Hi, our automation team needs a mobile robot with a roller conveyor top to carry bins between stores, machines and assembly places on our own lines. We'd build about 50 a year and look after them ourselves, so a technician must be able to change a battery or a drive with hand tools. It carries 600 x 400 and 400 x 300 mm bins on two tiers, up to 25 kg on each. The lower tier swaps bins with the stations' roller conveyors by itself, at either end. Their roller tops are at 500 mm, give or take 5. The upper tier is for people: a bin put on at one end comes to the picker at the other and stops there gently, its floor no higher than 1.4 m. No bin may wander while the robot drives.

It should do 1.2 m/s fully loaded, turn round in a 1.5 m aisle, cross 4 mm floor joints from standstill and park in a bay of 1.2 x 0.95 m. Keep it under 160 kg empty. The hall is dry, with a level concrete floor. Supply is 24 V, with at most 450 W continuous draw, and we want four hours between charges. People walk all round it, so work to ISO 3691-4. Anyone must be able to stop it from both ends and from the picking place, and it has to hold itself with the power off. A 200 N shove at the top mustn't tip it over, even empty.

As for making it, we have a general workshop with machining, sheet metal, welding, sawing and 3D printing, and the usual suppliers for castings, mouldings, forgings, extrusions, gears, springs, circuit boards and coatings.

The designer's answer:

## What the bins and the aisle ask for

I aim at 130 kg empty. Traction and stopping are sized with 5 % more: 137 kg empty, 187 kg with two full bins. For a shove the lighter figure is worse, so there I use 130 kg.

The hard cases are a full bin high up in a stop, a laden start against a floor joint, and a sideways shove on the empty rack.

## Where the wheels stand

| Choice | Taken | Rejected, and why |
|---|---|---|
| Drive axle | Two driven wheels at mid-length, castors at the corners | Driven wheels 300 mm farther back: the far corner sweeps 2 x √(832² + 400²) = 1.85 m, against about 1.35 m |
| Springing | Rigid castors, sprung drives | Rigid drives and four castors sprung at 14 N/mm: a 200 N shove along the robot moves the rack's top about 73 mm |
| Lower tier | Level, driven rollers | Idle rollers need a gate at both ends and a pusher at every station |
| Upper tier | Slope with braked rollers | Plain rollers: after 0.5 m at 6° a bin does up to √(2 x 9.81 x 0.104 x 0.5) = 1.0 m/s |

Both lead batteries, 33 kg together, hang through the castor decks, one each side of the axle. Their trays are 37 mm off the floor, so the weight sits low under a tall rack.

## Keeping grip without a swaying rack

Each wheel leads a 200 mm arm whose pivot is behind it, 50 mm above the floor. A floor force then changes the wheel's load by 50/200 of itself. With the pivot at axle height it would be 90/200.

The spring is fitted at 79 mm from 115 mm free: 36 mm x 6.85 N/mm = 247 N. At the wheel that is 247 x 282/200 = 348 N, and the drive's own weight brings it to about 425 N.

At a friction of 0.6 a wheel pulls 0.6 x 425/(1 + 0.6 x 0.25) = 222 N, so the pair pulls 440 N. Lifting 75 mm castors over a 4 mm edge takes 0.50 of their load. With a full bin at the stop bar the front pair bears about 700 N as the drives pull, which asks for 350 N.

A rubber buffer ends the rise after 7.5 mm, with 4.5 mm left between tyre and skirt. A washer on the guide bolt ends the droop at about 10 mm.

## From motor to floor

Motor, 8:1 planetary gearbox and wheel lie in line, and both drives fit end to end across the base.

| At one wheel | Needed | Available |
|---|---|---|
| Laden start at 0.5 m/s² | 5.8 N·m | 1.25 x 8 x 0.95 = 9.5 N·m rated |
| Until the tyre slips, forward | 222 N x 0.09 m = 20 N·m | 26 N·m peak; gearbox 45 N·m |
| Speed | 1.2 m/s | 150 rpm x π x 0.18 m = 1.4 m/s |

The axle runs in two 6204 bearings in the arm, so hardly any wheel load reaches the gearbox. Under braking a wheel bears 458 N, 54 mm outside the first bearing. That bearing takes 458 x 73/19 = 1.8 kN, and the 20 mm axle sees 24.7 N·m, or about 31 MPa.

## Holding the bins

A motor roller in the middle of the lower deck turns the other twelve through poly-V belts, and its brake holds them on the way. The hardest stop, on the wheel brakes alone, is at most 267 N/137 kg = 1.9 m/s², with the bins' own mass left out. A 25 kg bin then asks 47.5 N x 0.02 m = 0.95 N·m of the roller brake's 2.5 N·m.

On the upper deck five rollers have centrifugal brakes that hold a bin to 0.3 m/s. The other eight have one-way bearings and turn only downhill, so that a bin can't roll back up. In a stop on the brakes alone in reverse, they must hold a full one with 25 x (1.9 - 1.02) = 22 N of friction. The stop bar is sized for a 1,500 N knock: 1,500 x 0.764/4 = 287 N·m, some 54 MPa in a 40 mm profile.

The upper end is open for loading, so reverse is held to 0.5 m/s. From there a bin climbs 0.12 m at most, even in a dead stop without friction.

## Stopping and seeing

Two safety scanners at opposite corners look through a slot all round the base. Their beam is 190 mm up, under the 200 mm of the standard's lying test piece. Stop buttons sit at both ends and beside the picker.

A stop is a motor ramp of 1 m/s²: 1.4²/2 = 0.98 m. Of the 1.4 m field that leaves 0.42 m, or 0.3 s at full speed, for the delays of scanner, controller and amplifiers and for the scanner's measuring error. These must be added up before release; if they take more, the field must grow or the top speed fall. Spring-applied brakes give 12 N·m a wheel. They hold the robot without power, and stop it only if the ramp or the power fails.

## Materials and processes for fifty a year

These numbers don't carry moulds or dies, so most shapes come from laser, press brake, saw and standard bar.

| Pieces | Material | Process, and what it asks |
|---|---|---|
| Chassis, top deck | 5052-H32, 4 mm | Laser, bend; chassis welded, then powder coated. Nuts are clinched in before welding |
| Covers, hatch | 5052-H32, 2 mm | Laser, bend, coat; 6.5 mm holes for M5 take up weld errors |
| Roller rails, trays, brackets | 5052-H32, 3 mm | Laser, most of them bent |
| Rack frame | 6063-T6 profile, 40 mm | Sawn, drilled, tapped, anodised |
| Drive arms, pivot brackets | 6061-T6 | Milled; both arm bores in one set-up |
| Wheel centres, flanges, motor housings | 6061-T6 | Turned |
| Axles, rotor shafts | C45 | Turned, keyways milled, seats ground |
| Clevises, button panel | S235 | Laser, bend, coat |
| Motor and button covers | PA12 | Nylon powder printing |

Motors, gearboxes, brakes, bearings, castors, tyres, rollers, batteries, scanners and switchgear are bought.

## Cables that let things come apart

Drive cables leave toward the arm's pivot, where they move least, and end in keyed plugs under the bay's roof. Cables that pass the batteries run in lanes beside them, so each battery lifts straight up once its strap and its own leads are off. Leads to the covers have service loops.

## Building it and getting back in

1. Clinch nuts, weld and coat the chassis.
2. Build each drive on the bench and fit it from below on two dowels and four screws.
3. Fit wheels, castors and scanners, then the top deck and profile frame.
4. Lower in the batteries and the prewired electronics plate; close hatch and covers.
5. Add posts and upper deck. Bring in the roller bed last.

For a battery, undo four screws and two plugs, lift the bed out and open the hatch. A drive comes out downward on its own, with the robot raised and locked on the stand that it still needs.

## Check against the brief

The model has neither the shorter droop nor the service stand named below, and it can't be released before both are settled.

| Target | Verdict |
|---|---|
| 25 kg a tier, both bin sizes | Met; a 300 mm bin always has three rollers under it, of which the plain ones are rated at 40 kg each, and 600 mm fits between guides 610 mm apart |
| Conveyor height 500 ± 5 mm | Not yet shown. At 500 mm nominal it is 5 mm off at most; at 498 mm it could lie 7 mm below a high station's rollers. How high a step the motor roller can push a full bin over has to be worked out, and the handover is to be tested |
| Bin floor at picker, 1.4 m | Met, about 1.25 m |
| Bins stay put, gentle stop | Met by calculation in ramped driving: in reverse the ramp's 1 m/s² is just under the slope's 1.02 m/s², and the one-way rollers back it up. In a stop on the brakes alone in reverse, free rollers would let an upper bin run about 0.06 m uphill; those with one-way bearings hold it by friction alone. To be tested with full bins; the rollers' grip is part of that test |
| 1.2 m/s laden | Met, 1.4 m/s forward; reverse is only 0.5 m/s |
| 1.5 m aisle | Met, about 1.35 m |
| Bay 1.2 x 0.95 m | Met, 1,055 x 860 mm over the stop button |
| 4 mm joints | Met by calculation, 350 of 440 N |
| 160 kg | Estimated 130 kg; to be weighed |
| 24 V, 450 W | 314 W at the shafts/0.85 + 75 W = 445 W at full motor rating, before the contactors' coils. The coils could take it past 450 W, though level cruising takes far less. So the amplifiers must still be set to cap the motors' continuous draw at 450 - 75 = 375 W, less what the coils take; that is to be measured |
| Four hours | 1,320 Wh x 0.7/170 W = 5.4 h at an estimated average; to be tested |
| ISO 3691-4 | Designed for; the stopping distance with its delays is still open, and the whole is to be tested |
| Three stop places, holding without power | Met: a button at each end and one by the picker; the brakes hold 2 x 12/0.09 = 267 N on the level floor, more than a 200 N shove |
| 200 N shove, empty | Not yet met for a sudden shove: two castors lift from about 80 N, so it needs the shorter droop, and then a test. A steady push tips it only from 1,275 N x 0.248/1.36 = 230 N |
| Hand-tool service | Met for a battery, but the roller bed must come out. Not yet met for a drive: the robot must be raised, and for that it needs a stand that locks under the chassis, so that it can't come down on the technician. The stand's height, its lock and how it keeps so tall a robot from tipping have to be worked out |

The rocking is the price of springs strong enough for grip. The other weak spot is a stop on the brakes alone with a full bin at the stop bar and nothing below: I estimate that the robot nods by about 2.4° and falls back. Normal stops are ramped to avoid this. Both need a test. The washer must end the droop well before 10 mm, so that the springs tip the robot less, yet leave the 2 mm that the wheels drop when the front castors stand on a 4 mm joint; how early has to be worked out for a sudden 200 N shove, and costs grip over dips and in a stop on the brakes alone. If that falls short, the castors must stand farther out, on a wider base.

design.py (build123d, millimetres) builds the pieces and their assembly, and ends with product, the parts list, where each made piece names the folder of its shop programs. Its other words: bodies: what moves as one, the first standing still; joins: how the copies of a body hold; joints: a tree, each at 0 in the pose drawn; stops: copies that meet at the end of a range; couples: gears, screws, belts and cables; rolls: how it runs on the floor; springs: their two ends; cables: drawn only; order: each copy with the way it comes from, and how far; show: about six seconds of the product at work; along: threaded on before the wire is fixed; carries: the load of its use; yearly: how many are made in a year; spec: the ratings, loads, sizes and flows of such a product; drives: what moves each axis; tools: tool points with their payload; unit: two parts of one bought reducer or screw; tolerances: datums, sizes and fits that matter, by piece. Part 1 of 5:

FILE: design.py
"""Mobile robot with a differential drive, carrying a flow rack of two roller decks.

X is the direction of travel, Y runs along the wheel axle, and the origin is on the floor between the drive wheels.
"Near" is the -Y side, which has the buttons; "front" is the +X end, toward which the upper deck falls.
"""

import math

from build123d import *


# ---------------------------------------------------------------- standards
CLEAR = {3: 3.4, 4: 4.5, 5: 5.5, 6: 6.6, 8: 9, 10: 11}  # clearance holes, ISO 273 medium
PITCH = {3: 0.5, 4: 0.7, 5: 0.8, 6: 1, 8: 1.25, 10: 1.5, 12: 1.75}
TAP_DRILL = {3: 2.5, 4: 3.3, 5: 4.2, 6: 5, 8: 6.8, 10: 8.5, 12: 10.2}
CLINCH_HOLE = {3: 4.2, 4: 5.4, 5: 6.4, 6: 8.7, 8: 10.5}
STANDOFF_HOLE = {3: 4.2, 5: 7.1}
BEARING = {6001: (12, 17.1, 28, 8), 6201: (12, 18.4, 32, 10), 6204: (20, 28.6, 47, 14)}  # bore, inner ring, outside, width
SHOULDER = {10: (8, 13, 2.8, 16, 7, 5), 16: (12, 18, 4, 24, 10, 8)}  # ISO 7379: thread, its length and neck; head, its height and key
COUNTERSINK = 2.24  # ISO 10642: a head's diameter, in thread diameters
KEYWAY = {3: (1.8, 1.4), 4: (2.5, 1.8), 5: (3, 2.3), 6: (3.5, 2.8)}  # DIN 6885 by key width: depth in shaft and hub
KEY_GRIP = 0.02  # keyways in shafts are P9
BUTTON_HOLE = 22.3  # IEC 60947-5-1
THIN, MEDIUM, THICK = 2, 3, 4  # sheet for the covers and hatch, for brackets and rails, and for the chassis
BEND_R = {THIN: 2, MEDIUM: 4, THICK: 5}
LEAD_IN = 0.5
EDGE_BREAK = 0.3  # on cut edges that a hand meets
SLIP = 0.02  # what comes off a shaft for a slip fit
TIGHT = 0.01  # interference of a bearing seat

# ---------------------------------------------------------------- bought swivel castor
CASTOR_D = 75  # wheel diameter
CASTOR_W = 25  # tread width
CASTOR_H = 100  # total height, floor to plate top
CASTOR_PL = 77  # plate length
CASTOR_PW = 67  # plate width
CASTOR_PT = 2.5  # plate thickness
CASTOR_HX = 61.5  # bolt holes apart, along the plate's length
CASTOR_HY = 51.5  # bolt holes apart, along its width
CASTOR_HOLE = 8.2  # bolt hole
CASTOR_OFF = 30  # axle behind the swivel axis
CASTOR_HUB = 32  # hub length, between the fork's legs
CASTOR_AXLE = 8  # axle bolt
CASTOR_T = 2.5  # fork sheet thickness
CASTOR_RACE = 50  # diameter of the swivel bearing
CASTOR_RH = 9  # height of the swivel bearing

# ---------------------------------------------------------------- bought frameless motor
MOTOR_OD = 70  # stator's outer diameter
MOTOR_STACK = 18  # length of the lamination stack
MOTOR_LEN = 28  # stator's length over both end windings
MOTOR_GAP_D = 51  # stator's inner diameter
MOTOR_GAP = 0.6  # air gap between rotor and stator
MOTOR_BORE = 40  # rotor's bore
MOTOR_RIM = 2  # bare rim on the stack's end faces, outside the windings
MOTOR_SLOTS = 18  # stator slots
MOTOR_POLES = 20  # rotor poles
MOTOR_HALL = 3  # Hall sensors, hung from a board over the upper windings down to the rotor's magnets; 0 if none
MOTOR_BOARD = 2.5  # height that the sensor board adds at +z
MOTOR_WIRE = 1.8  # phase lead's outer diameter

# ---------------------------------------------------------------- bought encoder
ENCODER_D = 20.37  # ring diameter over its magnetic rim
ENCODER_BORE = 8  # bore, H7
ENCODER_WIDE = 10  # width of the magnetic rim
ENCODER_HUB = 15  # hub diameter
ENCODER_TALL = 18  # ring height with its hub
ENCODER_SET = 3  # set screws, two at 90 degrees
ENCODER_VERNIER = 0  # poles on a second track, by which the reader knows its place in the turn; 0 if incremental
ENCODER_GAP = 0.5  # air gap as drawn
ENCODER_RL = 35  # reader length, along the rim
ENCODER_RH = 25  # reader depth, away from the ring
ENCODER_RT = 10  # reader thickness, along the shaft
ENCODER_RS = 28  # between the reader's two M3 screws
ENCODER_RX = 17  # from the reader's sensing face to its screws
ENCODER_CABLE = 4.5  # cable diameter

# ---------------------------------------------------------------- bought stop button
STOP_D = 22  # threaded body in the hole
STOP_COLLAR = 29.5  # collar diameter
STOP_COLLAR_H = 11  # collar height
STOP_HEAD = 40  # mushroom head diameter
STOP_HEAD_H = 19  # head height
STOP_RISE = 39  # head's top above the panel, without a key
STOP_TRAVEL = 5  # travel to the latch
STOP_KEY_D = 0  # lock barrel in the head, 0 for twist release
STOP_PANEL = 2  # panel thickness that it is drawn for
STOP_MAX_PANEL = 5  # thickest panel
STOP_NUT = 29  # fixing ring diameter
STOP_NUT_H = 6  # fixing ring height
STOP_DEEP = 47  # depth behind the panel's front, without solder tabs
STOP_BLOCK_W = 10  # width of one contact block
STOP_BLOCK_L = 38  # length of the contact blocks
STOP_BLOCKS = 3  # contact blocks side by side
STOP_SCREW = 5.5  # head of a terminal screw, turned from behind (0: solder tabs)
STOP_TERM_W = 0  # solder tab's width (0: screw terminals)
STOP_TERM_T = 0  # solder tab's thickness
STOP_TERM_L = 0  # solder tab's length

# ---------------------------------------------------------------- base and covers
BASE_X, BASE_Y, BASE_TOP = 390, 350, 300  # half length, half width, height
SKIRT_LOW, SLOT_LOW, SLOT_HIGH = 68, 182, 230  # the scanners look out between skirt and upper cover
ARCH_W, ARCH_TOP = 194, 113
GUARD_W, GUARD_TOP = 100, 194  # over the tyre the skirt's flange is bent higher, and clears it by 4.5 mm at full rise
SIDE_RETURN, END_RETURN, SEAM = 58, 94, 1
COVER_HOLE = 6.5  # for M5, with room for the welded chassis to stray
SKIRT_SCREW_Z, COVER_SCREW_Z = 151, 279
SKIRT_SCREWS = [(x, SKIRT_SCREW_Z) for x in (-325, -181, 181, 325)]
COVER_SCREWS = [(x, COVER_SCREW_Z) for x in (-325, -293, 0, 293, 325)]
END_SKIRT_SCREWS = [(x, SKIRT_SCREW_Z) for x in (-230, 0, 230)]
END_COVER_SCREWS = [(x, COVER_SCREW_Z) for x in (-235, 0, 235)]
LAMP_X, LAMP_Z = 335, 121
LAMP_LEAD_X, LAMP_BUSH_D, LAMP_BUSH_L = 355, 6.5, 8  # the bush that guards a lamp's lead
GAUGE_AT, GAUGE_CUTOUT = (172, 106), (79, 50)
REFLECTOR_AT, REFLECTOR = (-253, GAUGE_AT[1]), (40, 44, 5)
SOUNDER_AT, SOUNDER_D, SOUNDER_H = (-188, GAUGE_AT[1]), 30, 6
SOUNDER_DEEP, SOUNDER_LEAD = 18, 8  # behind the skirt, and how far over its axis the lead leaves
CONTROL_Z, STOP_Y = 264, -192
CHARGE_Y, KEY_Y, RELEASE_Y, ISOLATOR_Y = 175, 110, 45, -50  # controls on the rear cover
HATCH, HATCH_OPENING = (584, 564), (568, 510)  # over batteries and electronics
HATCH_Y, HATCH_RISE = 258, 38  # its crown stands behind the rack's mounting bars, and gives the switchgear its depth
HATCH_SCREWS = [(x, y) for x in (-240, 0, 240) for y in (-270, 270)]

# ---------------------------------------------------------------- welded chassis
DECK_Z, DECK_FLANGE_TOP = CASTOR_H, 166  # underside of the castor decks, and top of their flanges
DECK_TOP = DECK_Z + THICK
WING_X, EAR_X, EAR_Z, DECK_WAIST, END_FLANGE_Y = 222, 168, 139, 325, 285
TUNNEL_X, TUNNEL_TOP = 130, 179
WALL_X, WALL_Y = 290, 286  # inner faces
WALL_TOP, WALL_LOW, WALL_FLANGE = BASE_TOP - THICK, 66, 52
VENT = 3  # over the end walls: the air that enters by the battery wells leaves here
AXLE_GAP, AXLE_GAP_TOP = 40, 122
TOP_FLANGE, TAB_W, RELIEF = 34, 46, 5
GROMMET_HOLE = 20
LOW_WAY_Y, LOW_WAY_Z, GAUGE_WAY_Z = 170, 150, 126
SIDE_WALL_WAYS = [(way * GAUGE_AT[0], GAUGE_WAY_Z) for way in (1, -1)]  # for the gauge and the sounder
SOCKET_X, SOCKET_Y, SOCKET_HOLE, MOTOR_SOCKET_HOLE = 360, -255, 16.5, 25.5
ANTENNA_Y = -SOCKET_Y
DRIVE_SOCKETS = {"Motor": (-101, 218), "Encoder": (-92, 180), "Brake": (-60, 180)}  # in the tunnel's roof, for the far drive
# All cables pass the end walls beside the batteries and their straps, and leave the way up free.
ISOLATOR_WAY_Y, KEY_WAY_Y, CHARGE_WAY_Y = -223, 175, 210
ROLLER_SOCKET_AT, BED_EYE_SOCKET_AT = (SOCKET_X, KEY_WAY_Y), (SOCKET_X, CHARGE_WAY_Y)
END_WALL_WAYS = [*[(side * LOW_WAY_Y, LOW_WAY_Z) for side in (-1, 1)],
    *[(y, CONTROL_Z) for y in (SOCKET_Y, ISOLATOR_WAY_Y, STOP_Y, KEY_WAY_Y, CHARGE_WAY_Y, ANTENNA_Y)]]
END_WALL_VENTS = [(y, CONTROL_Z) for y in (-80, 0, 80)]
CASTOR_X, CASTOR_Y = 300, 278
BATTERY, BATTERY_X, BATTERY_Z = (138, 229, 210), 210, 40  # 12 V 55 Ah block
POLE_X, POLE_Y, POLE_D, POLE_H, POLE_THREAD, POLE_FUSE_H = 45, 85, 16, 12, 8, 32
BATTERY_PLAY, FOOT_Y, STRAP_SCREW_Y, STRAP_W = 2, 159, 146, 40
CUSHION_T = BATTERY_X - BATTERY[0] / 2 - TUNNEL_X  # 15 mm of foam on each side of a battery, as squeezed
CUSHION_LOW, CUSHION_HIGH = 72, 135
TRAY_Y = BATTERY[1] / 2 + CUSHION_T
TRAY_X, TRAY_TOP = BATTERY[0] / 2 + BATTERY_PLAY + MEDIUM, DECK_TOP + 4
WELL_X, WELL_Y = TRAY_X + 1, TRAY_Y + 8
PAD_Y, PAD_T = 85, 7  # 10 mm of foam, as the strap squeezes it: two pads press a battery down with some 220 N
STRAP_Z = BATTERY_Z + BATTERY[2] + PAD_T
SCANNER_X, SCANNER_Y, SCANNER_W, SCANNER_H, SCANNER_HOLES = 341, 298, 80, 40, 56
# A scanner's body lies 8 mm under the skirts' flanges and touches only its shelf, which the studs move 5 mm up or down; a sixth of a
# turn tilts it by 0.1 to 0.2 degrees. Its fields end 11 degrees short of the base's sides and 8 short of its ends; what that leaves out
# lies under the rack or within 45 mm of it, too narrow for a leg. So no beam of a field meets a tyre's guard or runs more than 380 mm over
# a flange: it may point 1.2 degrees down, or 0.5 up.
SCAN_Z, SCAN_RISE = 190, 58  # the beam stays under the 200 mm of the lying test piece of ISO 3691-4
SCANNER_Z = SCAN_Z - SCAN_RISE
HOOD_D, HOOD_H, HOOD_HOLE = 64, 46, 74
LEVELLING_STUDS, LEVELLING_L, STUD_RIM = [(308, 240), (366, 240), (286, 326)], 50, 10

# ---------------------------------------------------------------- wheel, along its axis from the outer face inward
WHEEL_D, WHEEL_W, WHEEL_Y, RIM_D, TREAD_R = 180, 45, 343, 130, 6
AXLE_Z = WHEEL_D / 2
WEB_T, WHEEL_PCD, PILOT_D = 10, 70, 36
DISH_D, FLANGE_D, FLANGE_T, PILOT_L = 114, 86, 12, 4
BAND_BORE, BAND_GRIP = 124, 0.1  # steel band of the press-on tyre, bored H7
TYRE_SEAT_LIMITS = (0.092, 0.117)  # over the band's bore: s6 to ISO 286

# ---------------------------------------------------------------- drive and suspension
# Each wheel leads a long arm whose pivot lies low behind it, so a floor force changes the wheel's load by only 50 / 200 of itself,
# and braking from forward travel presses the wheel down. At rest a wheel bears 425 N: the two take 63 % of the empty weight and 46 %
# of the laden. At a friction of 0.6 they pull 440 N, which takes the laden front castors up 5 mm from rest, and up 10 mm at 0.25 m/s.
# The brake's 12 N m are 133 N at the floor: the wheel then bears 458 N forward and 392 N in reverse, and grips from a friction of
# 0.29 and 0.34. The motors ramp every stop, so the castors stay down; the brakes hold, and stop it only if ramp or power fails.
PIVOT_X, PIVOT_Z, PIVOT_R = -200, 50, 16
ARM_L, ARM_DROP = -PIVOT_X, AXLE_Z - PIVOT_Z
ARM_W, ARM_R, ARM_BLEND, ARM_GAP, TAIL_L, TAIL_T = 45, 45, 12, 4.5, 100, 20
ARM_AT = WHEEL_Y - WALL_Y + ARM_GAP
ARM_Y = WHEEL_Y - ARM_AT - ARM_W / 2
BUSH_BORE, BUSH_D, BUSH_FLANGE, BUSH_FLANGE_D, BUSH_PLAY = 16, 22, 3, 28, 0.2
# pivot bracket, outward from the middle of the arm
FORK_Y, OUTER_LUG_Y, INNER_LUG_Y, FORK_R = ARM_W / 2 + BUSH_FLANGE + BUSH_PLAY, 38, -50, 8.5
BRACKET_W, BRACKET_T, BRACKET_EAR, BRACKET_RIM, BRACKET_PITCH = 46, 10, 16, 8, 32
BRACKET_DOWELS = [(0, OUTER_LUG_Y + BRACKET_EAR), (0, INNER_LUG_Y - BRACKET_EAR)]
BRACKET_SCREWS = [(side * BRACKET_PITCH / 2, y) for _, y in BRACKET_DOWELS for side in (-1, 1)]
DOWEL_D, DOWEL_L, DOWEL_OUT, PIVOT_L = 6, 16, 6, 70
DOWEL_HOLE, DOWEL_SLOT = DOWEL_D + 0.1, 8  # in the deck a hole places the outer dowel, and a slot takes the inner one and sets the wheel's toe
PIVOT_SEAT_Y = OUTER_LUG_Y + 0.5 - PIVOT_L  # the pivot screw seats on its shoulder, and its head stands clear
SEAL_D, SEAL_SEAT, SPACER_L, SPACER_BORE = 40, 8, 5, 40
AXLE_D, _, WHEEL_BEARING_D, WHEEL_BEARING_W = BEARING[6204]
COLLAR_D, STUB_D, STUB_L, CLIP_GROOVE_D, CLIP_GROOVE_W = 28, 16, 22, 19, 1.3  # groove to DIN 471
OUTER_BEARING_AT = ARM_AT + SEAL_SEAT
INNER_BEARING_AT = OUTER_BEARING_AT + WHEEL_BEARING_W + SPACER_L
CLIP_AT = INNER_BEARING_AT + WHEEL_BEARING_W
GEARBOX_AT = ARM_AT + ARM_W
AXLE_START, AXLE_END = WEB_T - PILOT_L + LEAD_IN, GEARBOX_AT - LEAD_IN + STUB_L
WHEEL_KEY, STUB_KEY = (6, 28, 26, AXLE_D), (5, 16, AXLE_END - 10, STUB_D)  # width, length, middle, shaft
BODY_D, GEARBOX_L, GEARBOX_PCD, TIE_PCD, MOTOR_PILOT_D, MOTOR_PILOT_L, RATIO = 90, 58, 68, 80, 50, 2.5, 8
MOTOR_AT = GEARBOX_AT + GEARBOX_L
# motor, along its axis from the gearbox's rear face
HOUSING_L, FRONT_WALL, FRONT_LIP_D, WINDING_ROOM_D, GLUE_GAP = 65, 12, 26, MOTOR_OD - 2, 0.05
STACK_AT, ROTOR_L = 19, MOTOR_STACK + 4
ROTOR_AT = STACK_AT - (ROTOR_L - MOTOR_STACK) / 2
GLAND_AT, GLAND_FLAT, GLAND_SPOT, GLAND_M, GLAND_L = 51, 43, 23, 16, 25
MOTOR_CABLE = 9.5  # screened, with three phases of 2.5 mm2 and five Hall leads
SHIELD_T, SPIGOT_L, REAR_LIP_D, REAR_BEARING_AT = 14, 2.5, 22, HOUSING_L - 2
WAVE_BORE, WAVE_D, WAVE_T, WAVE_H = 23, 27.6, 0.3, 1.4  # wave washer, 3.4 high when free
BRAKE_D, BRAKE_L, BRAKE_PCD, BRAKE_BORE, BRAKE_LEAD = 76, 37, 66, 10, 21
BRAKE_AT = HOUSING_L + SHIELD_T
ENCODER_AT = BRAKE_AT + BRAKE_L + THICK
READER_FACE, READER_FLOOR, SET_SCREW_Z = ENCODER_D / 2 + ENCODER_GAP, ENCODER_RT - 3.2, ENCODER_WIDE + 4
READER_SCREWS = [(READER_FACE + ENCODER_RX, side * ENCODER_RS / 2) for side in (-1, 1)]
INPUT_D, INPUT_L = 12, 18
INPUT_KEY, BRAKE_KEY = (4, 12, -10.5, INPUT_D), (3, 10, BRAKE_AT + 12, BRAKE_BORE)
CAN_L, PRINT_WALL, CAN_SCREWS, CAN_SINK, LEAD_SLOT = 65, 2.5, [(-16.5, -28.5), (-16.5, 28.5)], 2.5, 6
SPRING_X, SPRING_D, SPRING_WIRE, SPRING_COILS, SPRING_FREE = 82, 30, 3.5, 12, 115
SEAT_D, SEAT_T, SEAT_L, SEAT_SPIGOT, SEAT_BORE = 22, 3, 16, 6, 18
BUFFER_H, BUFFER_STUD = 30, 20
SEAT_FLANGE_D, SPIGOT_D = SPRING_D + 2, SPRING_D - 2 * SPRING_WIRE - 0.5
ROOF_Z = TUNNEL_TOP - THICK
SPRING_Z = AXLE_Z + SEAT_T
SPRING_FITTED = ROOF_Z - SEAT_T - SPRING_Z
LARGE_WASHER_D, LARGE_WASHER_T, GUIDE_D, GUIDE_L = 30, 2.5, 10, 120
DROOP_Z = ROOF_Z - SEAT_T - GUIDE_L + LARGE_WASHER_T
BUFFER_Z = ROOF_Z - LARGE_WASHER_T
# The wheel rises 7.5 mm until the arm meets the buffer, and its tyre stays clear of the skirt's guard.
# It drops 10 mm until the tail meets the washer's rim.
BUMP = math.degrees(math.asin((BUFFER_Z - BUFFER_H - ARM_R - PIVOT_Z) / math.hypot(ARM_L, ARM_DROP)) - math.atan2(ARM_DROP, ARM_L))
WASHER_RIM = (SPRING_X + LARGE_WASHER_D / 2 - PIVOT_X, DROOP_Z - PIVOT_Z)
DROOP = math.degrees(math.asin((ARM_DROP - TAIL_T) / math.hypot(*WASHER_RIM)) - math.atan2(WASHER_RIM[1], WASHER_RIM[0]))

# ---------------------------------------------------------------- electronics
PLATE_X0, PLATE_X1, PLATE_Y, PLATE_Z = -112, 125, 245, TUNNEL_TOP + 10
PLATE_NOTCH = (-42, 162)  # it leaves the drives' sockets free
PLATE_TOP = PLATE_Z + MEDIUM
PLATE_SCREWS = [(x, side * y) for x, y in ((-104, 36), (-32, 232), (108, 232)) for side in (-1, 1)]
AMPLIFIER_X, AMPLIFIER_Y, AMPLIFIER_H, AMPLIFIER_HOLES = -65, 100, 32, [(0, -48), (0, 48)]
CONTACTOR_XS, CONTACTOR_H, CONTACTOR_HOLES = (-85, -35), 62, [(0, -20), (0, 20)]
SHUNT_AT, SHUNT, SHUNT_HOLES = (-6, -69), (30, 72, 36), [(0, -28), (0, 28)]
COMPUTER_AT, COMPUTER_H, COMPUTER_HOLES = (40, -193), 42, [(x, y) for x in (-37.5, 37.5) for y in (-37.5, 37.5)]  # VESA 75
DIN_X, DIN_Y, DIN_L, DIN_SCREW_Y = 60, 5, 290, 135  # top-hat rail 35 x 7.5, EN 60715
MODULES = {  # middle along the rail, width, height across the rail, depth
    "Main fuse": (-124, 27, 107, 77), "Fuse block": (-70, 72, 90, 60), "Converter": (-8, 32, 125, 102), "Safety relay": (63, 90, 101, 120),
    "Radio": (130, 32, 115, 95)}
MODULE_FOOT, MODULE_STEP = 3, 16
BOARD_AT, BOARD, BOARD_T, BOARD_RISE, BOARD_HOLE = (40, 198), (90, 110), 1.6, 9, 3.2
BOARD_HOLES = [(x, y) for x in (-40, 40) for y in (-50, 50)]
BOARD_PLUGS = {"supply": (-38, -32), "relay": (-38, -10), "release": (-38, 12), "CAN": (-38, 34), "near brake": (38, -36),
    "far brake": (38, -22), "eye": (38, -6), **{f"lamp {k + 1}": (38, 8 + 10 * k) for k in range(4)}, "bed eyes": (22, 46), "sounder": (-20, 46)}

# ---------------------------------------------------------------- rack of 40 mm profile, slot 8
PROFILE, PROFILE_R, SLOT_W = 40, 3, 8.2
LIP, SLOT_DEPTH, SLOT_ROOM, SLOT_FLOOR, CORE_D, PROFILE_WALL = 4.5, 12.2, 20, 12, 6.8, 2.5
SINK_D, SINK_GRIP = 14, 25  # counterbore for an M8 cap screw, and what is left under its head
SINK_DEPTH = PROFILE - SINK_GRIP
BAR_L, BAR_Y, BAR_BOLTS = 728, 315, (-250, 0, 250)
LEG_L, LEG_X, LEG_THREAD = 56, 315, 22
RACK_Y = 390  # middle of the beams and posts
TIE_L = 2 * RACK_Y + PROFILE
TIE_Z = BASE_TOP + PROFILE + LEG_L
BEAM_L, BEAM_H, BEAM_Z = 1036, 80, TIE_Z + PROFILE
BEAM_TOP = BEAM_Z + BEAM_H
POST_X, HIGH_POST, LOW_POST, POST_HEAD, POST_THREAD = 362, 754, 678, 18, 28
GUSSET, GUSSET_W, GUSSET_T, GUSSET_HOLE = 38, 36, 6, 20
CAP_T = 4
CAP_PIN_D, CAP_PIN_L, CAP_PIN_WAIST, CAP_PIN_LAND = CORE_D + 0.04, 10, 4.5, 1.2  # an end cap's round pin and diamond pin

# ---------------------------------------------------------------- roller decks
ROLLERS, ROLLER_PITCH, ROLLER_D, BETWEEN_RAILS = 13, 76.2, 40, 720
ROLLER_XS = [(k - ROLLERS // 2) * ROLLER_PITCH for k in range(ROLLERS)]
TUBE_WALL, ROLLER_GAP, ROLLER_END, RACE_D = 1.5, 2, 14, 14  # bought gravity roller
SPINDLE_FLATS, SPINDLE_OUT, SPINDLE_HOLE = 8, 8, 8.4  # its sprung hexagon spindle
BRAKE_ROLLERS = (4, 6, 8, 10, 12)  # on the upper deck, from its high end: they hold a bin to 0.3 m/s on its way to the stop bar
# The other eight there have one-way bearings, and turn only downhill.
LOWER_Z, LOWER_RAIL_L, LOWER_RAIL_LOW, LOWER_RAIL_SCREWS = 480, 1032, 486, (-424, -251, 0, 251, 424)  # roller tops at 500, as at the stations
# The level deck is a roller bed with open ends. A motor roller in its middle turns all the others by belts, and its brake holds them
# while the robot travels. The hardest stop, 1.9 m/s2, asks 48 N of friction under a 25 kg bin, where the sleeves give 120 N, and
# 0.95 N m of the brake's 2.5. With four screws and two plugs undone, the bed lifts out between the lower rails and frees the hatch.
BED_W, BED_L, BED_GUARD_Y = 660, 970, 305  # between its webs; their top flanges guide the bins and cover the belts
BED_TOP = LOWER_Z + ROLLER_D / 2 + 2 * MEDIUM
BED_FOOT_Y, BED_SCREW_Y = 356, 347  # its feet stand on the cross ties
BED_WAY, BED_WAY_D = (4.5 * ROLLER_PITCH, 470), 16  # where the leads pass the far web
BED_EYE_X, BED_EYE_Y = 5.5 * ROLLER_PITCH, 316
MOTOR_ROLLER = ROLLERS // 2
HEAD_D, HEAD_L, HEAD_RIM, BELT_W, BELT_T, BELT_ATS = 34, 16, 2, 4.7, 2, (5.5, 12)  # a roller's head for two poly-V belts
TAPPED_SPINDLE_D, SPINDLE_THREAD = 10, 16  # tapped M6, and screwed to both webs, which it ties
STUB_M, STUB_FLATS, STUB_OUT, ROLLER_MOTOR = 12, 10, 11, (34, 280)  # the motor roller's hollow shaft, and its motor
NOTCH_X, NOTCH_W, NOTCH_DEPTH = 342, 84, 11  # where post and gusset stand
RAIL_L, RAIL_H, RAIL_W = 1050, 66, 40
CLEVIS_L, CLEVIS_TAB, CLEVIS_DROP, CLEVIS_TIP, CLEVIS_GAP, CLEVIS_HOLES = 100, 44, 29, 21, 40.8, 76
SLOPE = math.degrees(math.atan((HIGH_POST - LOW_POST) / (2 * POST_X)))
CLEVIS_U = POST_X / math.cos(math.radians(SLOPE))
STOP_BAR_U, STOP_BAR_L, FLANGE_Y = 466, 792, 382
STOP_HOLE_U = STOP_BAR_U + PROFILE / 2 + GUSSET_HOLE
DECK_TIE_U, DECK_TIE_W = ROLLER_XS[0], 30  # under the highest roller
EYE_U, EYE, EYE_HOLES = 345, (32, 20, 11), 22
CLIP_US, CLIP_REACH = (-64, 152), 11
BOX_U, BOX_W, BOX_H, BOX_DEPTH, BOX_FLANGE, BOX_GAP = 254, 104, 68, 72, 30, 7
BOX_STOP, BOX_START, BOX_BOLTS, BOX_WAY, BOX_WAY_D = (-23, -37), (32, -37), (-35, 35), (-22, -26), 10
BOX_SCREWS = [(x, y) for x in (-47.5, 47.5) for y in (-62, -15)]
LEGEND_D, LEGEND_T = 60, 1
TIE_MOUNT_ZS, HIGH_MOUNT_ZS, TIE_PAD_AT = (624, 1127), (624, 1020), (398, -396)  # on the near low post, high post and lower rail

X, Y, Z = Vector(1, 0, 0), Vector(0, 1, 0), Vector(0, 0, 1)
UP = (Align.CENTER, Align.CENTER, Align.MIN)
DOWN = (Align.CENTER, Align.CENTER, Align.MAX)
SIDES = (-1, 1)


# ================================================================ sketches and features that many pieces share
def half_section(*corners):
    """Half the section of a round piece about Z, from corners (diameter, z) or (diameter, z, chamfer)."""
    points = []
    for k, (d, z, *edge) in enumerate(corners):
        here = Vector(d / 2, z)
        neighbours = [Vector(other[0] / 2, other[1]) for other in (corners[k - 1], corners[(k + 1) % len(corners)])]
        points += [here + (other - here).normalized() * edge[0] for other in neighbours] if edge else [here]
    with BuildSketch(Plane.XZ) as sketch:
        with BuildLine():
            Polyline(*points, close=True)
        make_face()
    return sketch.sketch


def folded(plane, t, *corners):
    """Section of a sheet t thick, whose middle line runs through the corners."""
    with BuildSketch(plane) as sketch:
        with BuildLine():
            FilletPolyline(*corners, radius=BEND_R[t] + t / 2)
        trace(line_width=t)
    return sketch.sketch


def outer_r(t):
    return BEND_R[t] + t


def flange(corner, out, rise, length, leg, t):
    """A square bend with its leg. corner: middle of the sharp outside corner; the sheet runs along out, the leg along rise."""
    with BuildPart() as bent:
        section = folded(Plane(corner, x_dir=out, z_dir=out.cross(rise)), t, (-outer_r(t) - t, t / 2), (-t / 2, t / 2), (-t / 2, leg))
        extrude(section, amount=length / 2, dir=out.cross(rise), both=True)
    return bent.part


def holes(plane, d, spots, depth=THICK):
    """Plugs to cut holes with, reaching depth to both sides of the plane."""
    with BuildPart() as plugs:
        with BuildSketch(plane):
            with Locations(*spots):
                Circle(d / 2)
        extrude(amount=depth, both=True)
    return plugs.part


def edges_broken(as_cut, t, seams=()):
    """A sheet piece t thick, with both edges of its outline broken. seams: the places (x, y) at which two flanges meet;
    there the break is drawn up to their bends only"""
    with BuildPart() as sheet:
        add(as_cut)
        cut_faces = sheet.faces().filter_by(lambda face: 2 * face.area < t * face.outer_wire().length)
        cut_edges = cut_faces.edges()
        outline = [edge for face in sheet.faces() if face not in cut_faces for edge in face.outer_wire().edges() if edge in cut_edges]
        at_seams = ShapeList(edge for edge in outline for seam in seams if math.dist(tuple(edge.center())[:2], seam) < outer_r(t) + SEAM)
        chamfer([edge for edge in outline if edge not in at_seams], EDGE_BREAK)
        for edge in at_seams.filter_by(Axis.Z):
            with BuildSketch(Plane(edge.center())):
                RegularPolygon(EDGE_BREAK, 4)
            extrude(amount=edge.length / 2, both=True, mode=Mode.SUBTRACT)
    return sheet.part


def spindle_holes(plane, z):
    """Plugs for the hexagon holes of a rail, which keep the rollers' spindles from turning."""
    with BuildPart() as plugs:
        with BuildSketch(plane):
            with Locations(*[(x, z) for x in ROLLER_XS]):
                RegularPolygon(SPINDLE_HOLE / 2, 6, major_radius=False)
        extrude(amount=MEDIUM, both=True)
    return plugs.part


def tapped(m, thread, drilled):
    """Section of a blind tapped hole that runs from z = 0 along +Z and ends in the drill's point."""
    core = TAP_DRILL[m]
    return half_section((0, 0), (m, 0), (m, thread), (core, thread), (core, drilled), (0, drilled + 0.3 * core))


def keyway(width, length, middle, shaft):
    """Outline of a closed keyway on its floor, on the +X side of a shaft along Z."""
    with BuildSketch(Plane((shaft / 2 - KEYWAY[width][0], 0, middle), x_dir=Z, z_dir=X)) as sketch:
        SlotOverall(length, width - KEY_GRIP)
    return sketch.sketch


def keyed_bore(d, width, z=0):
    with BuildSketch(Plane.XY.offset(z)) as sketch:
        Circle(d / 2)
        Rectangle(d / 2 + KEYWAY[width][1], width, align=(Align.MIN, Align.CENTER))
    return sketch.sketch


def circle_of(pcd, count, start=0):
    turns = [math.radians(start + 360 * k / count) for k in range(count)]
    return [(pcd / 2 * math.cos(a), pcd / 2 * math.sin(a)) for a in turns]


WHEEL_SCREWS = circle_of(WHEEL_PCD, 6, 30)
GEARBOX_SCREWS = circle_of(GEARBOX_PCD, 4, 45)
TIE_SCREWS = circle_of(TIE_PCD, 4, 45)
BRAKE_SCREWS = circle_of(BRAKE_PCD, 3, 60)
CASTOR_BOLTS = [(x * CASTOR_HY / 2, y * CASTOR_HX / 2) for x in SIDES for y in SIDES]  # the plate lies across the robot


def both_sides(points):
    return [(x, side * y) for side in SIDES for x, y in points]


def under_deck(points):
    """Points of the pivot brackets, as they lie on the rear castor deck."""
    return both_sides([(PIVOT_X + x, ARM_Y + y) for x, y in points])


# ================================================================ chassis: drawn where the front and far ones stand
def make_tunnel():
    """Roof of the drive bay: it takes the springs and buffers, and carries the electronics"""
    x, z = TUNNEL_X - THICK / 2, TUNNEL_TOP - THICK / 2
    roof = Plane.XY.offset(z)
    with BuildPart() as tunnel:
        extrude(folded(Plane.XZ, THICK, (-x, DECK_Z), (-x, z), (x, z), (x, DECK_Z)), amount=WALL_Y, both=True)
        add(holes(roof, CLINCH_HOLE[8], [(SPRING_X, side * ARM_Y) for side in SIDES]), mode=Mode.SUBTRACT)
        add(holes(roof, CLEAR[8], [(0, side * ARM_Y) for side in SIDES]), mode=Mode.SUBTRACT)
        add(holes(roof, STANDOFF_HOLE[5], PLATE_SCREWS), mode=Mode.SUBTRACT)
        for use, spot in DRIVE_SOCKETS.items():
            add(holes(roof, MOTOR_SOCKET_HOLE if use == "Motor" else SOCKET_HOLE, both_sides([spot])), mode=Mode.SUBTRACT)
    return tunnel.part


def make_castor_deck():
    """Carries two castors, a battery, a scanner and the skirts, and at the rear both pivot brackets"""
    # Its edges lie behind the skirts; they are brushed, and drawn square
    end, side = BASE_X - THIN, BASE_Y - THIN
    flat_x, flat_y, leg = end - outer_r(THICK), side - outer_r(THICK), DECK_FLANGE_TOP - DECK_Z
    with BuildPart() as deck:
        with BuildSketch(Plane.XY.offset(DECK_Z)):
            for start, half in ((TUNNEL_X, DECK_WAIST), (WING_X, flat_y)):
                with Locations((start, 0)):
                    Rectangle(flat_x - start, 2 * half, align=(Align.MIN, Align.CENTER))
            with Locations((BATTERY_X, 0)):
                Rectangle(2 * WELL_X, 2 * WELL_Y, mode=Mode.SUBTRACT)
            with Locations(*[(CASTOR_X, way * CASTOR_Y) for way in SIDES]):
                with Locations(*CASTOR_BOLTS):
                    Circle(CLINCH_HOLE[8] / 2, mode=Mode.SUBTRACT)
            outer_dowel, inner_dowel = BRACKET_DOWELS
            for d, points in ((CLINCH_HOLE[6], BRACKET_SCREWS), (DOWEL_HOLE, [outer_dowel])):
                with Locations(*[(-x, y) for x, y in under_deck(points)]):
                    Circle(d / 2, mode=Mode.SUBTRACT)
            with Locations(*[(-x, y) for x, y in under_deck([inner_dowel])]):
                SlotOverall(DOWEL_SLOT, DOWEL_HOLE, rotation=90, mode=Mode.SUBTRACT)
            with Locations(*LEVELLING_STUDS):
                Circle(6 / 2, mode=Mode.SUBTRACT)  # for M6 clinch studs
            with Locations(*[(BATTERY_X, way * STRAP_SCREW_Y) for way in SIDES]):
                Circle(CLINCH_HOLE[6] / 2, mode=Mode.SUBTRACT)
        extrude(amount=THICK)
        add(flange((end, 0, DECK_Z), X, Z, 2 * END_FLANGE_Y, leg, THICK))
        add(holes(Plane.YZ.offset(end), CLINCH_HOLE[5], END_SKIRT_SCREWS), mode=Mode.SUBTRACT)
        for way in SIDES:
            add(flange(((WING_X + flat_x) / 2, way * side, DECK_Z), way * Y, Z, flat_x - WING_X, leg, THICK))
            with Locations((EAR_X, way * (side - THICK / 2), EAR_Z)):  # an ear that reaches over the gauge
                Box(WING_X - EAR_X, THICK, DECK_FLANGE_TOP - EAR_Z, align=(Align.MIN, Align.CENTER, Align.MIN))
            face = Plane.XZ.offset(-way * side)
            add(holes(face, CLINCH_HOLE[5], [spot for spot in SKIRT_SCREWS if spot[0] > 0]), mode=Mode.SUBTRACT)
            add(holes(face, LAMP_BUSH_D + 2.5, [(LAMP_LEAD_X, LAMP_Z)]), mode=Mode.SUBTRACT)
    return deck.part


def side_wall():
    """Closes the drive bay below, and carries the rack above"""
    half, face = WALL_X + THICK, Plane.XZ.offset(-WALL_Y)
    with BuildPart() as wall:
        with BuildSketch(face) as outline:
            with Locations((0, WALL_LOW)):
                Rectangle(2 * TUNNEL_X, DECK_TOP - WALL_LOW, align=(Align.CENTER, Align.MIN))
            fillet(outline.vertices().group_by(Axis.Y)[0], 10)
            with Locations((0, DECK_TOP)):
                Rectangle(2 * half, WALL_TOP - outer_r(THICK) - DECK_TOP, align=(Align.CENTER, Align.MIN))
            with Locations((0, WALL_LOW)):
                SlotOverall(2 * (AXLE_GAP_TOP - WALL_LOW), AXLE_GAP, rotation=90, mode=Mode.SUBTRACT)
            with Locations(*SIDE_WALL_WAYS):
                Circle(GROMMET_HOLE / 2, mode=Mode.SUBTRACT)
        extrude(amount=-THICK)
        add(flange((0, WALL_Y, WALL_TOP), Z, Y, 2 * half, WALL_FLANGE, THICK))
        add(holes(Plane.XY.offset(WALL_TOP), CLEAR[8], [(x, BAR_Y) for x in BAR_BOLTS]), mode=Mode.SUBTRACT)
    return wall.part


def make_side_wall():
    return edges_broken(side_wall(), THICK)


def make_end_wall():
    """Drawn about x = 0, so that it serves both ends"""
    with BuildPart() as wall:
        with BuildSketch(Plane.YZ):
            with Locations((0, DECK_TOP)):
                Rectangle(2 * WALL_Y, WALL_TOP - VENT - DECK_TOP, align=(Align.CENTER, Align.MIN))
            with Locations(*END_WALL_WAYS, *END_WALL_VENTS):
                Circle(GROMMET_HOLE / 2, mode=Mode.SUBTRACT)
        extrude(amount=THICK / 2, both=True)
    return wall.part


def top_deck():
    """Lid of the base; the upper covers screw to its flanges and tabs."""
    end, side = BASE_X - THIN, BASE_Y - THIN
    half = BASE_X - outer_r(THIN)
    with BuildPart() as deck:
        with BuildSketch(Plane.XY.offset(WALL_TOP)):
            Rectangle(2 * half, 2 * (side - outer_r(THICK)))
            tabs = [(way * (end - outer_r(THICK)), y) for way in SIDES for y, _ in END_COVER_SCREWS]
            with Locations(*[(x + math.copysign(TAB_W / 2, x), y) for x, y in tabs]):
                Rectangle(TAB_W, TAB_W + 2 * RELIEF, mode=Mode.SUBTRACT)
            with Locations(*[(x, y + way * (TAB_W + RELIEF) / 2) for x, y in tabs for way in SIDES]):
                SlotOverall(2 * RELIEF, RELIEF, mode=Mode.SUBTRACT)
            with Locations(*[(x, way * BAR_Y) for x in BAR_BOLTS for way in SIDES]):
                Circle(CLEAR[8] / 2, mode=Mode.SUBTRACT)
            sockets = [(way * SOCKET_X, y) for way in SIDES for y in (SOCKET_Y, ANTENNA_Y)]
            with Locations(*sockets, ROLLER_SOCKET_AT, BED_EYE_SOCKET_AT):
                Circle(SOCKET_HOLE / 2, mode=Mode.SUBTRACT)
            RectangleRounded(*HATCH_OPENING, 10, mode=Mode.SUBTRACT)
            with Locations(*HATCH_SCREWS):
                Circle(CLINCH_HOLE[5] / 2, mode=Mode.SUBTRACT)
        extrude(amount=THICK)
        for way in SIDES:
            add(flange((0, way * side, BASE_TOP), way * Y, -Z, 2 * half, TOP_FLANGE, THICK))
            add(holes(Plane.XZ.offset(-way * side), CLINCH_HOLE[5], COVER_SCREWS), mode=Mode.SUBTRACT)
            for y, _ in END_COVER_SCREWS:
                add(flange((way * end, y, BASE_TOP), way * X, -Z, TAB_W, TOP_FLANGE, THICK))
            add(holes(Plane.YZ.offset(way * end), CLINCH_HOLE[5], END_COVER_SCREWS), mode=Mode.SUBTRACT)
    return deck.part


def make_top_deck():
    return edges_broken(top_deck(), THICK)


def make_hatch():
    """With the roller bed taken out, it lifts between the cross ties, and so do batteries and electronics"""
    (half_x, half_y), y = (size / 2 for size in HATCH), HATCH_Y - THIN / 2
    foot, crown = THIN / 2, HATCH_RISE - THIN / 2
    with BuildPart() as hatch:
        extrude(folded(Plane.YZ, THIN, (-half_y, foot), (-y, foot), (-y, crown), (y, crown), (y, foot), (half_y, foot)),
            amount=half_x - outer_r(THIN), both=True)
        for way in SIDES:
            add(flange((way * half_x, 0, HATCH_RISE), way * X, -Z, 2 * (HATCH_Y - outer_r(THIN)), HATCH_RISE - SEAM, THIN))
        add(holes(Plane.XY, COVER_HOLE, HATCH_SCREWS), mode=Mode.SUBTRACT)
    return hatch.part


def hat(crown, foot):
    """Section of a strap across the battery, from the heights of its crown and its feet."""
    y = TRAY_Y + MEDIUM / 2
    return folded(Plane.YZ, MEDIUM, (-FOOT_Y, foot), (-y, foot), (-y, crown), (y, crown), (y, foot), (FOOT_Y, foot))


def make_battery_tray():
    """A box that hangs through the castor deck; a knock on its front or back goes into the edge of the deck's well"""
    floor = BATTERY_Z - MEDIUM
    with BuildPart() as tray:
        extrude(hat(floor + MEDIUM / 2, DECK_TOP + MEDIUM / 2), amount=TRAY_X - outer_r(MEDIUM), both=True)
        for way in SIDES:
            add(flange((way * TRAY_X, 0, floor), way * X, Z, 2 * (TRAY_Y - BEND_R[MEDIUM]), TRAY_TOP - floor, MEDIUM))
        add(holes(Plane.XY.offset(DECK_TOP), CLEAR[6], [(0, side * STRAP_SCREW_Y) for side in SIDES]), mode=Mode.SUBTRACT)
    return tray.part


def make_battery_strap():
    """Holds the battery down; its screws hold the tray too"""
    foot = DECK_TOP + MEDIUM
    with BuildPart() as strap:
        extrude(hat(STRAP_Z + MEDIUM / 2, foot + MEDIUM / 2), amount=STRAP_W / 2, both=True)
        add(holes(Plane.XY.offset(foot), CLEAR[6], [(0, side * STRAP_SCREW_Y) for side in SIDES]), mode=Mode.SUBTRACT)
    return strap.part


def make_scanner_bracket():
    """A shelf on three studs. The nuts under it level the beam, and keep their setting when the scanner is taken off"""
    (x0, y0), _, (ear_x, ear_y) = LEVELLING_STUDS
    x1, y1 = SCANNER_X + SCANNER_W / 2 - STUD_RIM / 2, SCANNER_Y + SCANNER_W / 2
    with BuildPart() as bracket:
        with BuildSketch(Plane.XY.offset(SCANNER_Z - MEDIUM)) as shelf:
            for x, y in ((x0, y0), (ear_x, ear_y)):
                with Locations((x1, y1)):
                    Rectangle(x1 - x + STUD_RIM, y1 - y + STUD_RIM, align=(Align.MAX, Align.MAX))
            fillet(shelf.vertices(), 5)
            with Locations(*LEVELLING_STUDS):
                Circle(CLEAR[6] / 2, mode=Mode.SUBTRACT)
            with Locations((SCANNER_X, SCANNER_Y)):
                with GridLocations(SCANNER_HOLES, SCANNER_HOLES, 2, 2):
                    Circle(CLEAR[5] / 2, mode=Mode.SUBTRACT)
        extrude(amount=MEDIUM)
    return bracket.part


UNIT_SCREWS = [
    *[(AMPLIFIER_X + x, side * AMPLIFIER_Y + y) for side in SIDES for x, y in AMPLIFIER_HOLES],
    *[(middle + x, y) for middle in CONTACTOR_XS for x, y in CONTACTOR_HOLES],
    *[(COMPUTER_AT[0] + x, COMPUTER_AT[1] + y) for x, y in COMPUTER_HOLES],
    *[(SHUNT_AT[0] + x, SHUNT_AT[1] + y) for x, y in SHUNT_HOLES],
]
DIN_SCREWS = [(DIN_X, DIN_Y + side * DIN_SCREW_Y) for side in SIDES]
BOARD_SCREWS = [(BOARD_AT[0] - y, BOARD_AT[1] + x) for x, y in BOARD_HOLES]  # the board lies turned by a quarter


def make_electronics_plate():
    """Wired on the bench, and the amplifiers' heat sink"""
    with BuildPart() as plate:
        with BuildSketch() as outline:
            for start, half in ((PLATE_X0, PLATE_NOTCH[1]), (PLATE_NOTCH[0], PLATE_Y)):
                with Locations((start, 0)):
                    Rectangle(PLATE_X1 - start, 2 * half, align=(Align.MIN, Align.CENTER))
            fillet(outline.vertices(), 6)
            for d, spots in ((CLEAR[5], PLATE_SCREWS), (CLEAR[4], UNIT_SCREWS), (CLINCH_HOLE[4], DIN_SCREWS),
                (STANDOFF_HOLE[3], BOARD_SCREWS)):
                with Locations(*spots):
                    Circle(d / 2, mode=Mode.SUBTRACT)
        extrude(amount=MEDIUM)
    return plate.part


def make_control_board():
    """Drives brakes, lamps and sounder, and speaks CAN"""
    with BuildPart() as board:
        with BuildSketch():
            Rectangle(*BOARD)
            with Locations(*BOARD_HOLES):
                Circle(BOARD_HOLE / 2, mode=Mode.SUBTRACT)
        extrude(amount=BOARD_T)
    return board.part


# ================================================================ covers: seen from outside, the face on z = 0 and y the height
END_HALF = BASE_Y - SIDE_RETURN - SEAM
SKIRT_SEAMS = [(way * (BASE_X - outer_r(THIN)), SLOT_LOW - outer_r(THIN)) for way in SIDES]
COVER_SEAMS = [(x, SLOT_HIGH + outer_r(THIN)) for x, _ in SKIRT_SEAMS]


def cover(half, slot_edge, free_edge, depth, screws, wraps):
    """A face with a flange along the scanner slot; one that wraps turns round both corners of the base."""
    toward = math.copysign(1, slot_edge - free_edge)
    flat_edge = slot_edge - toward * outer_r(THIN)
    flat_half = half - outer_r(THIN) if wraps else half
    middle, height = (flat_edge + free_edge) / 2, abs(flat_edge - free_edge)
    with BuildPart() as panel:
        with BuildSketch():
            with Locations((0, middle)):
                Rectangle(2 * flat_half, height)
            with Locations(*screws):
                Circle(COVER_HOLE / 2, mode=Mode.SUBTRACT)
        extrude(amount=-THIN)
        add(flange((0, slot_edge, 0), toward * Y, -Z, 2 * flat_half, depth, THIN))
        for way in SIDES if wraps else ():
            add(flange((way * half, middle, 0), way * X, -Z, height, depth, THIN))
    return panel.part


def far_skirt():
    with BuildPart() as skirt:
        add(cover(BASE_X, SLOT_LOW, SKIRT_LOW, SIDE_RETURN, SKIRT_SCREWS, wraps=True))
        with BuildSketch():
            with Locations((0, SKIRT_LOW)):
                RectangleRounded(ARCH_W, 2 * (ARCH_TOP - SKIRT_LOW), 8)
            with Locations(*[(side * LAMP_LEAD_X, LAMP_Z) for side in SIDES]):
                Circle((LAMP_BUSH_D + 0.5) / 2)
        extrude(amount=-THIN, mode=Mode.SUBTRACT)
        with BuildSketch():  # the tyre's guard stands between two bend reliefs
            with Locations((0, SLOT_LOW)):
                Rectangle(GUARD_W, 2 * outer_r(THIN))
                with GridLocations(GUARD_W + THIN, 0, 2, 1):
                    SlotOverall(2 * (outer_r(THIN) + THIN), THIN, rotation=90)
        extrude(amount=-SIDE_RETURN, mode=Mode.SUBTRACT)
        with BuildSketch():
            with Locations((0, SLOT_LOW - outer_r(THIN))):
                Rectangle(GUARD_W, GUARD_TOP - SLOT_LOW, align=(Align.CENTER, Align.MIN))
        extrude(amount=-THIN)
        add(flange((0, GUARD_TOP, 0), Y, -Z, GUARD_W, SIDE_RETURN, THIN))
        add(holes(Plane.XZ.offset(-SLOT_LOW), HOOD_HOLE, [(-SCANNER_X, SCANNER_Y - BASE_Y)]), mode=Mode.SUBTRACT)
    return skirt.part


def make_far_skirt():
    return edges_broken(far_skirt(), THIN, SKIRT_SEAMS)


def near_skirt():
    with BuildPart() as skirt:
        add(far_skirt())
        with BuildSketch():
            with Locations(GAUGE_AT):
                Rectangle(*GAUGE_CUTOUT)
            with Locations(SOUNDER_AT):
                Circle(BUTTON_HOLE / 2)
        extrude(amount=-THIN, mode=Mode.SUBTRACT)
    return skirt.part


def make_near_skirt():
    return edges_broken(near_skirt(), THIN, SKIRT_SEAMS)

def end_skirt():
    with BuildPart() as skirt:
        add(cover(END_HALF, SLOT_LOW, SKIRT_LOW, END_RETURN, END_SKIRT_SCREWS, wraps=False))
        with BuildSketch(Plane.XZ.offset(-SLOT_LOW)):  # open to the inside, to pass the scanner's hood
            with Locations((SCANNER_Y, SCANNER_X - BASE_X - END_RETURN / 2)):
                SlotCenterToCenter(END_RETURN, HOOD_HOLE, rotation=90)
        extrude(amount=THIN, mode=Mode.SUBTRACT)
    return skirt.part


def make_end_skirt():
    return edges_broken(end_skirt(), THIN)


def side_cover():
    with BuildPart() as panel:
        add(cover(BASE_X, SLOT_HIGH, BASE_TOP, SIDE_RETURN, COVER_SCREWS, wraps=True))
    return panel.part


def make_side_cover():
    return edges_broken(side_cover(), THIN, COVER_SEAMS)


FRONT_CONTROLS, REAR_CONTROLS = [STOP_Y], [-STOP_Y, -CHARGE_Y, -KEY_Y, -RELEASE_Y, -ISOLATOR_Y]


def end_cover(controls):
    with BuildPart() as panel:
        add(cover(END_HALF, SLOT_HIGH, BASE_TOP, END_RETURN, END_COVER_SCREWS, wraps=False))
        add(holes(Plane.XY, BUTTON_HOLE, [(x, CONTROL_Z) for x in controls]), mode=Mode.SUBTRACT)
    return panel.part


def make_front_cover():
    return edges_broken(end_cover(FRONT_CONTROLS), THIN)


def make_rear_cover():
    return edges_broken(end_cover(REAR_CONTROLS), THIN)


# ================================================================ wheel and drive: about Z, which points inward
def make_tread():
    """The polyurethane of a press-on tyre, which comes cast on its steel band and ground true."""
    with BuildPart() as tread:
        revolve(half_section((RIM_D, 0), (WHEEL_D, 0), (WHEEL_D, WHEEL_W), (RIM_D, WHEEL_W)), axis=Axis.Z)
        fillet(tread.edges().filter_by(GeomType.CIRCLE).sort_by(SortBy.RADIUS)[-2:], TREAD_R)
    return tread.part


def make_wheel_centre():
    """Its screws lie flush, 5 mm behind the skirt."""
    rim = BAND_BORE + BAND_GRIP
    with BuildPart() as centre:
        revolve(half_section((PILOT_D, 0, 1), (rim, 0), (rim, WHEEL_W, 1), (DISH_D, WHEEL_W, 1), (DISH_D, WEB_T, 2),
            (PILOT_D, WEB_T, LEAD_IN)), axis=Axis.Z)
        with Locations(*[Location((x, y, 0), (180, 0, 0)) for x, y in WHEEL_SCREWS]):
            CounterSinkHole(CLEAR[6] / 2, COUNTERSINK * 6 / 2, WEB_T, counter_sink_angle=90)
    return centre.part


def make_wheel_flange():
    """Keyed to the axle; its pilot centres the wheel"""
    start, back, pilot = WEB_T - PILOT_L, WEB_T + FLANGE_T, PILOT_D - 2 * SLIP
    with BuildPart() as hub:
        revolve(half_section((AXLE_D, start, LEAD_IN), (pilot, start, LEAD_IN), (pilot, WEB_T), (FLANGE_D, WEB_T, LEAD_IN),
            (FLANGE_D, back, LEAD_IN),
                             (PILOT_D, back, 2), (PILOT_D, WHEEL_W, 1), (AXLE_D, WHEEL_W, LEAD_IN)), axis=Axis.Z)
        extrude(keyed_bore(AXLE_D, WHEEL_KEY[0]), amount=WHEEL_W, mode=Mode.SUBTRACT)
        add(holes(Plane.XY, 6, WHEEL_SCREWS, back), mode=Mode.SUBTRACT)
    return hub.part


AXLE_TAP = (8, 20, 25)  # thread, its depth, drilled depth


def make_axle():
    """Wheel seat, collar for the seal, seat of two 6204 bearings, circlip groove, and stub for the gearbox"""
    wheel, seat, stub, shoulder = AXLE_D - SLIP, AXLE_D + TIGHT, STUB_D - SLIP, AXLE_END - STUB_L
    with BuildPart() as axle:
        revolve(half_section((0, AXLE_START), (wheel, AXLE_START, 1), (wheel, WHEEL_W), (COLLAR_D, WHEEL_W, LEAD_IN),
            (COLLAR_D, OUTER_BEARING_AT, 1),
                             (seat, OUTER_BEARING_AT), (seat, CLIP_AT), (CLIP_GROOVE_D, CLIP_AT), (CLIP_GROOVE_D, CLIP_AT + CLIP_GROOVE_W),
                             (seat, CLIP_AT + CLIP_GROOVE_W),
                             (seat, shoulder, LEAD_IN), (stub, shoulder), (stub, AXLE_END, LEAD_IN), (0, AXLE_END)), axis=Axis.Z)
        revolve(Pos(0, 0, AXLE_START) * tapped(*AXLE_TAP), axis=Axis.Z, mode=Mode.SUBTRACT)
        for key in (WHEEL_KEY, STUB_KEY):
            extrude(keyway(*key), amount=key[0], mode=Mode.SUBTRACT)
    return axle.part


def arm_outline():
    """Seen from the gearbox, with the pivot toward +x."""
    with BuildSketch() as outline:
        Circle(ARM_R)
        Rectangle(TAIL_L, TAIL_T, align=(Align.MAX, Align.MAX))
        SlotCenterPoint((ARM_L / 2, -ARM_DROP / 2), (ARM_L, -ARM_DROP), 2 * PIVOT_R)
        fillet([v for v in outline.vertices() if abs(math.hypot(v.X, v.Y) - ARM_R) < SLIP], ARM_BLEND)
    return outline.sketch


GEARBOX_SINK = (11, 6.5)  # counterbore for an M6 cap screw


def make_drive_arm():
    """Bearing housing and swing arm in one, for the near side"""
    seat = WHEEL_BEARING_D - TIGHT
    with BuildPart() as arm:
        extrude(arm_outline(), amount=ARM_W)
        chamfer(arm.faces().filter_by(Axis.Z).edges(), EDGE_BREAK)
        revolve(half_section((0, 0), (SEAL_D + 2 * LEAD_IN, 0), (SEAL_D, LEAD_IN), (SEAL_D, SEAL_SEAT), (seat, SEAL_SEAT),
            (seat, ARM_W - LEAD_IN),
                             (seat + 2 * LEAD_IN, ARM_W), (0, ARM_W)), axis=Axis.Z, mode=Mode.SUBTRACT)
        for d, spots in ((BUSH_D, [(ARM_L, -ARM_DROP)]), (CLEAR[6], GEARBOX_SCREWS)):
            add(holes(Plane.XY, d, spots, ARM_W), mode=Mode.SUBTRACT)
        chamfer(arm.edges().filter_by(GeomType.CIRCLE).filter_by(lambda edge: abs(edge.radius - BUSH_D / 2) < SLIP), LEAD_IN)
        add(holes(Plane.XY, GEARBOX_SINK[0], GEARBOX_SCREWS, GEARBOX_SINK[1]), mode=Mode.SUBTRACT)
        add(holes(Plane.XZ, SEAT_D, [(-SPRING_X, ARM_W / 2)], TAIL_T), mode=Mode.SUBTRACT)
    return arm.part


def make_far_arm():
    with BuildPart() as arm:
        add(make_drive_arm())
        mirror(about=Plane.XZ, mode=Mode.REPLACE)
    return arm.part


def spacer(bore, outside):
    with BuildPart() as sleeve:
        revolve(half_section((bore, 0), (outside, 0), (outside, SPACER_L, LEAD_IN), (bore, SPACER_L, LEAD_IN)), axis=Axis.Z)
    return sleeve.part


def make_outer_spacer():
    """Between the outer rings of the wheel bearings"""
    return spacer(SPACER_BORE, WHEEL_BEARING_D - 0.1)


def make_inner_spacer():
    """Between their inner rings, so that the axle is pressed in without loading the balls"""
    return spacer(AXLE_D + 0.2, COLLAR_D - 1)
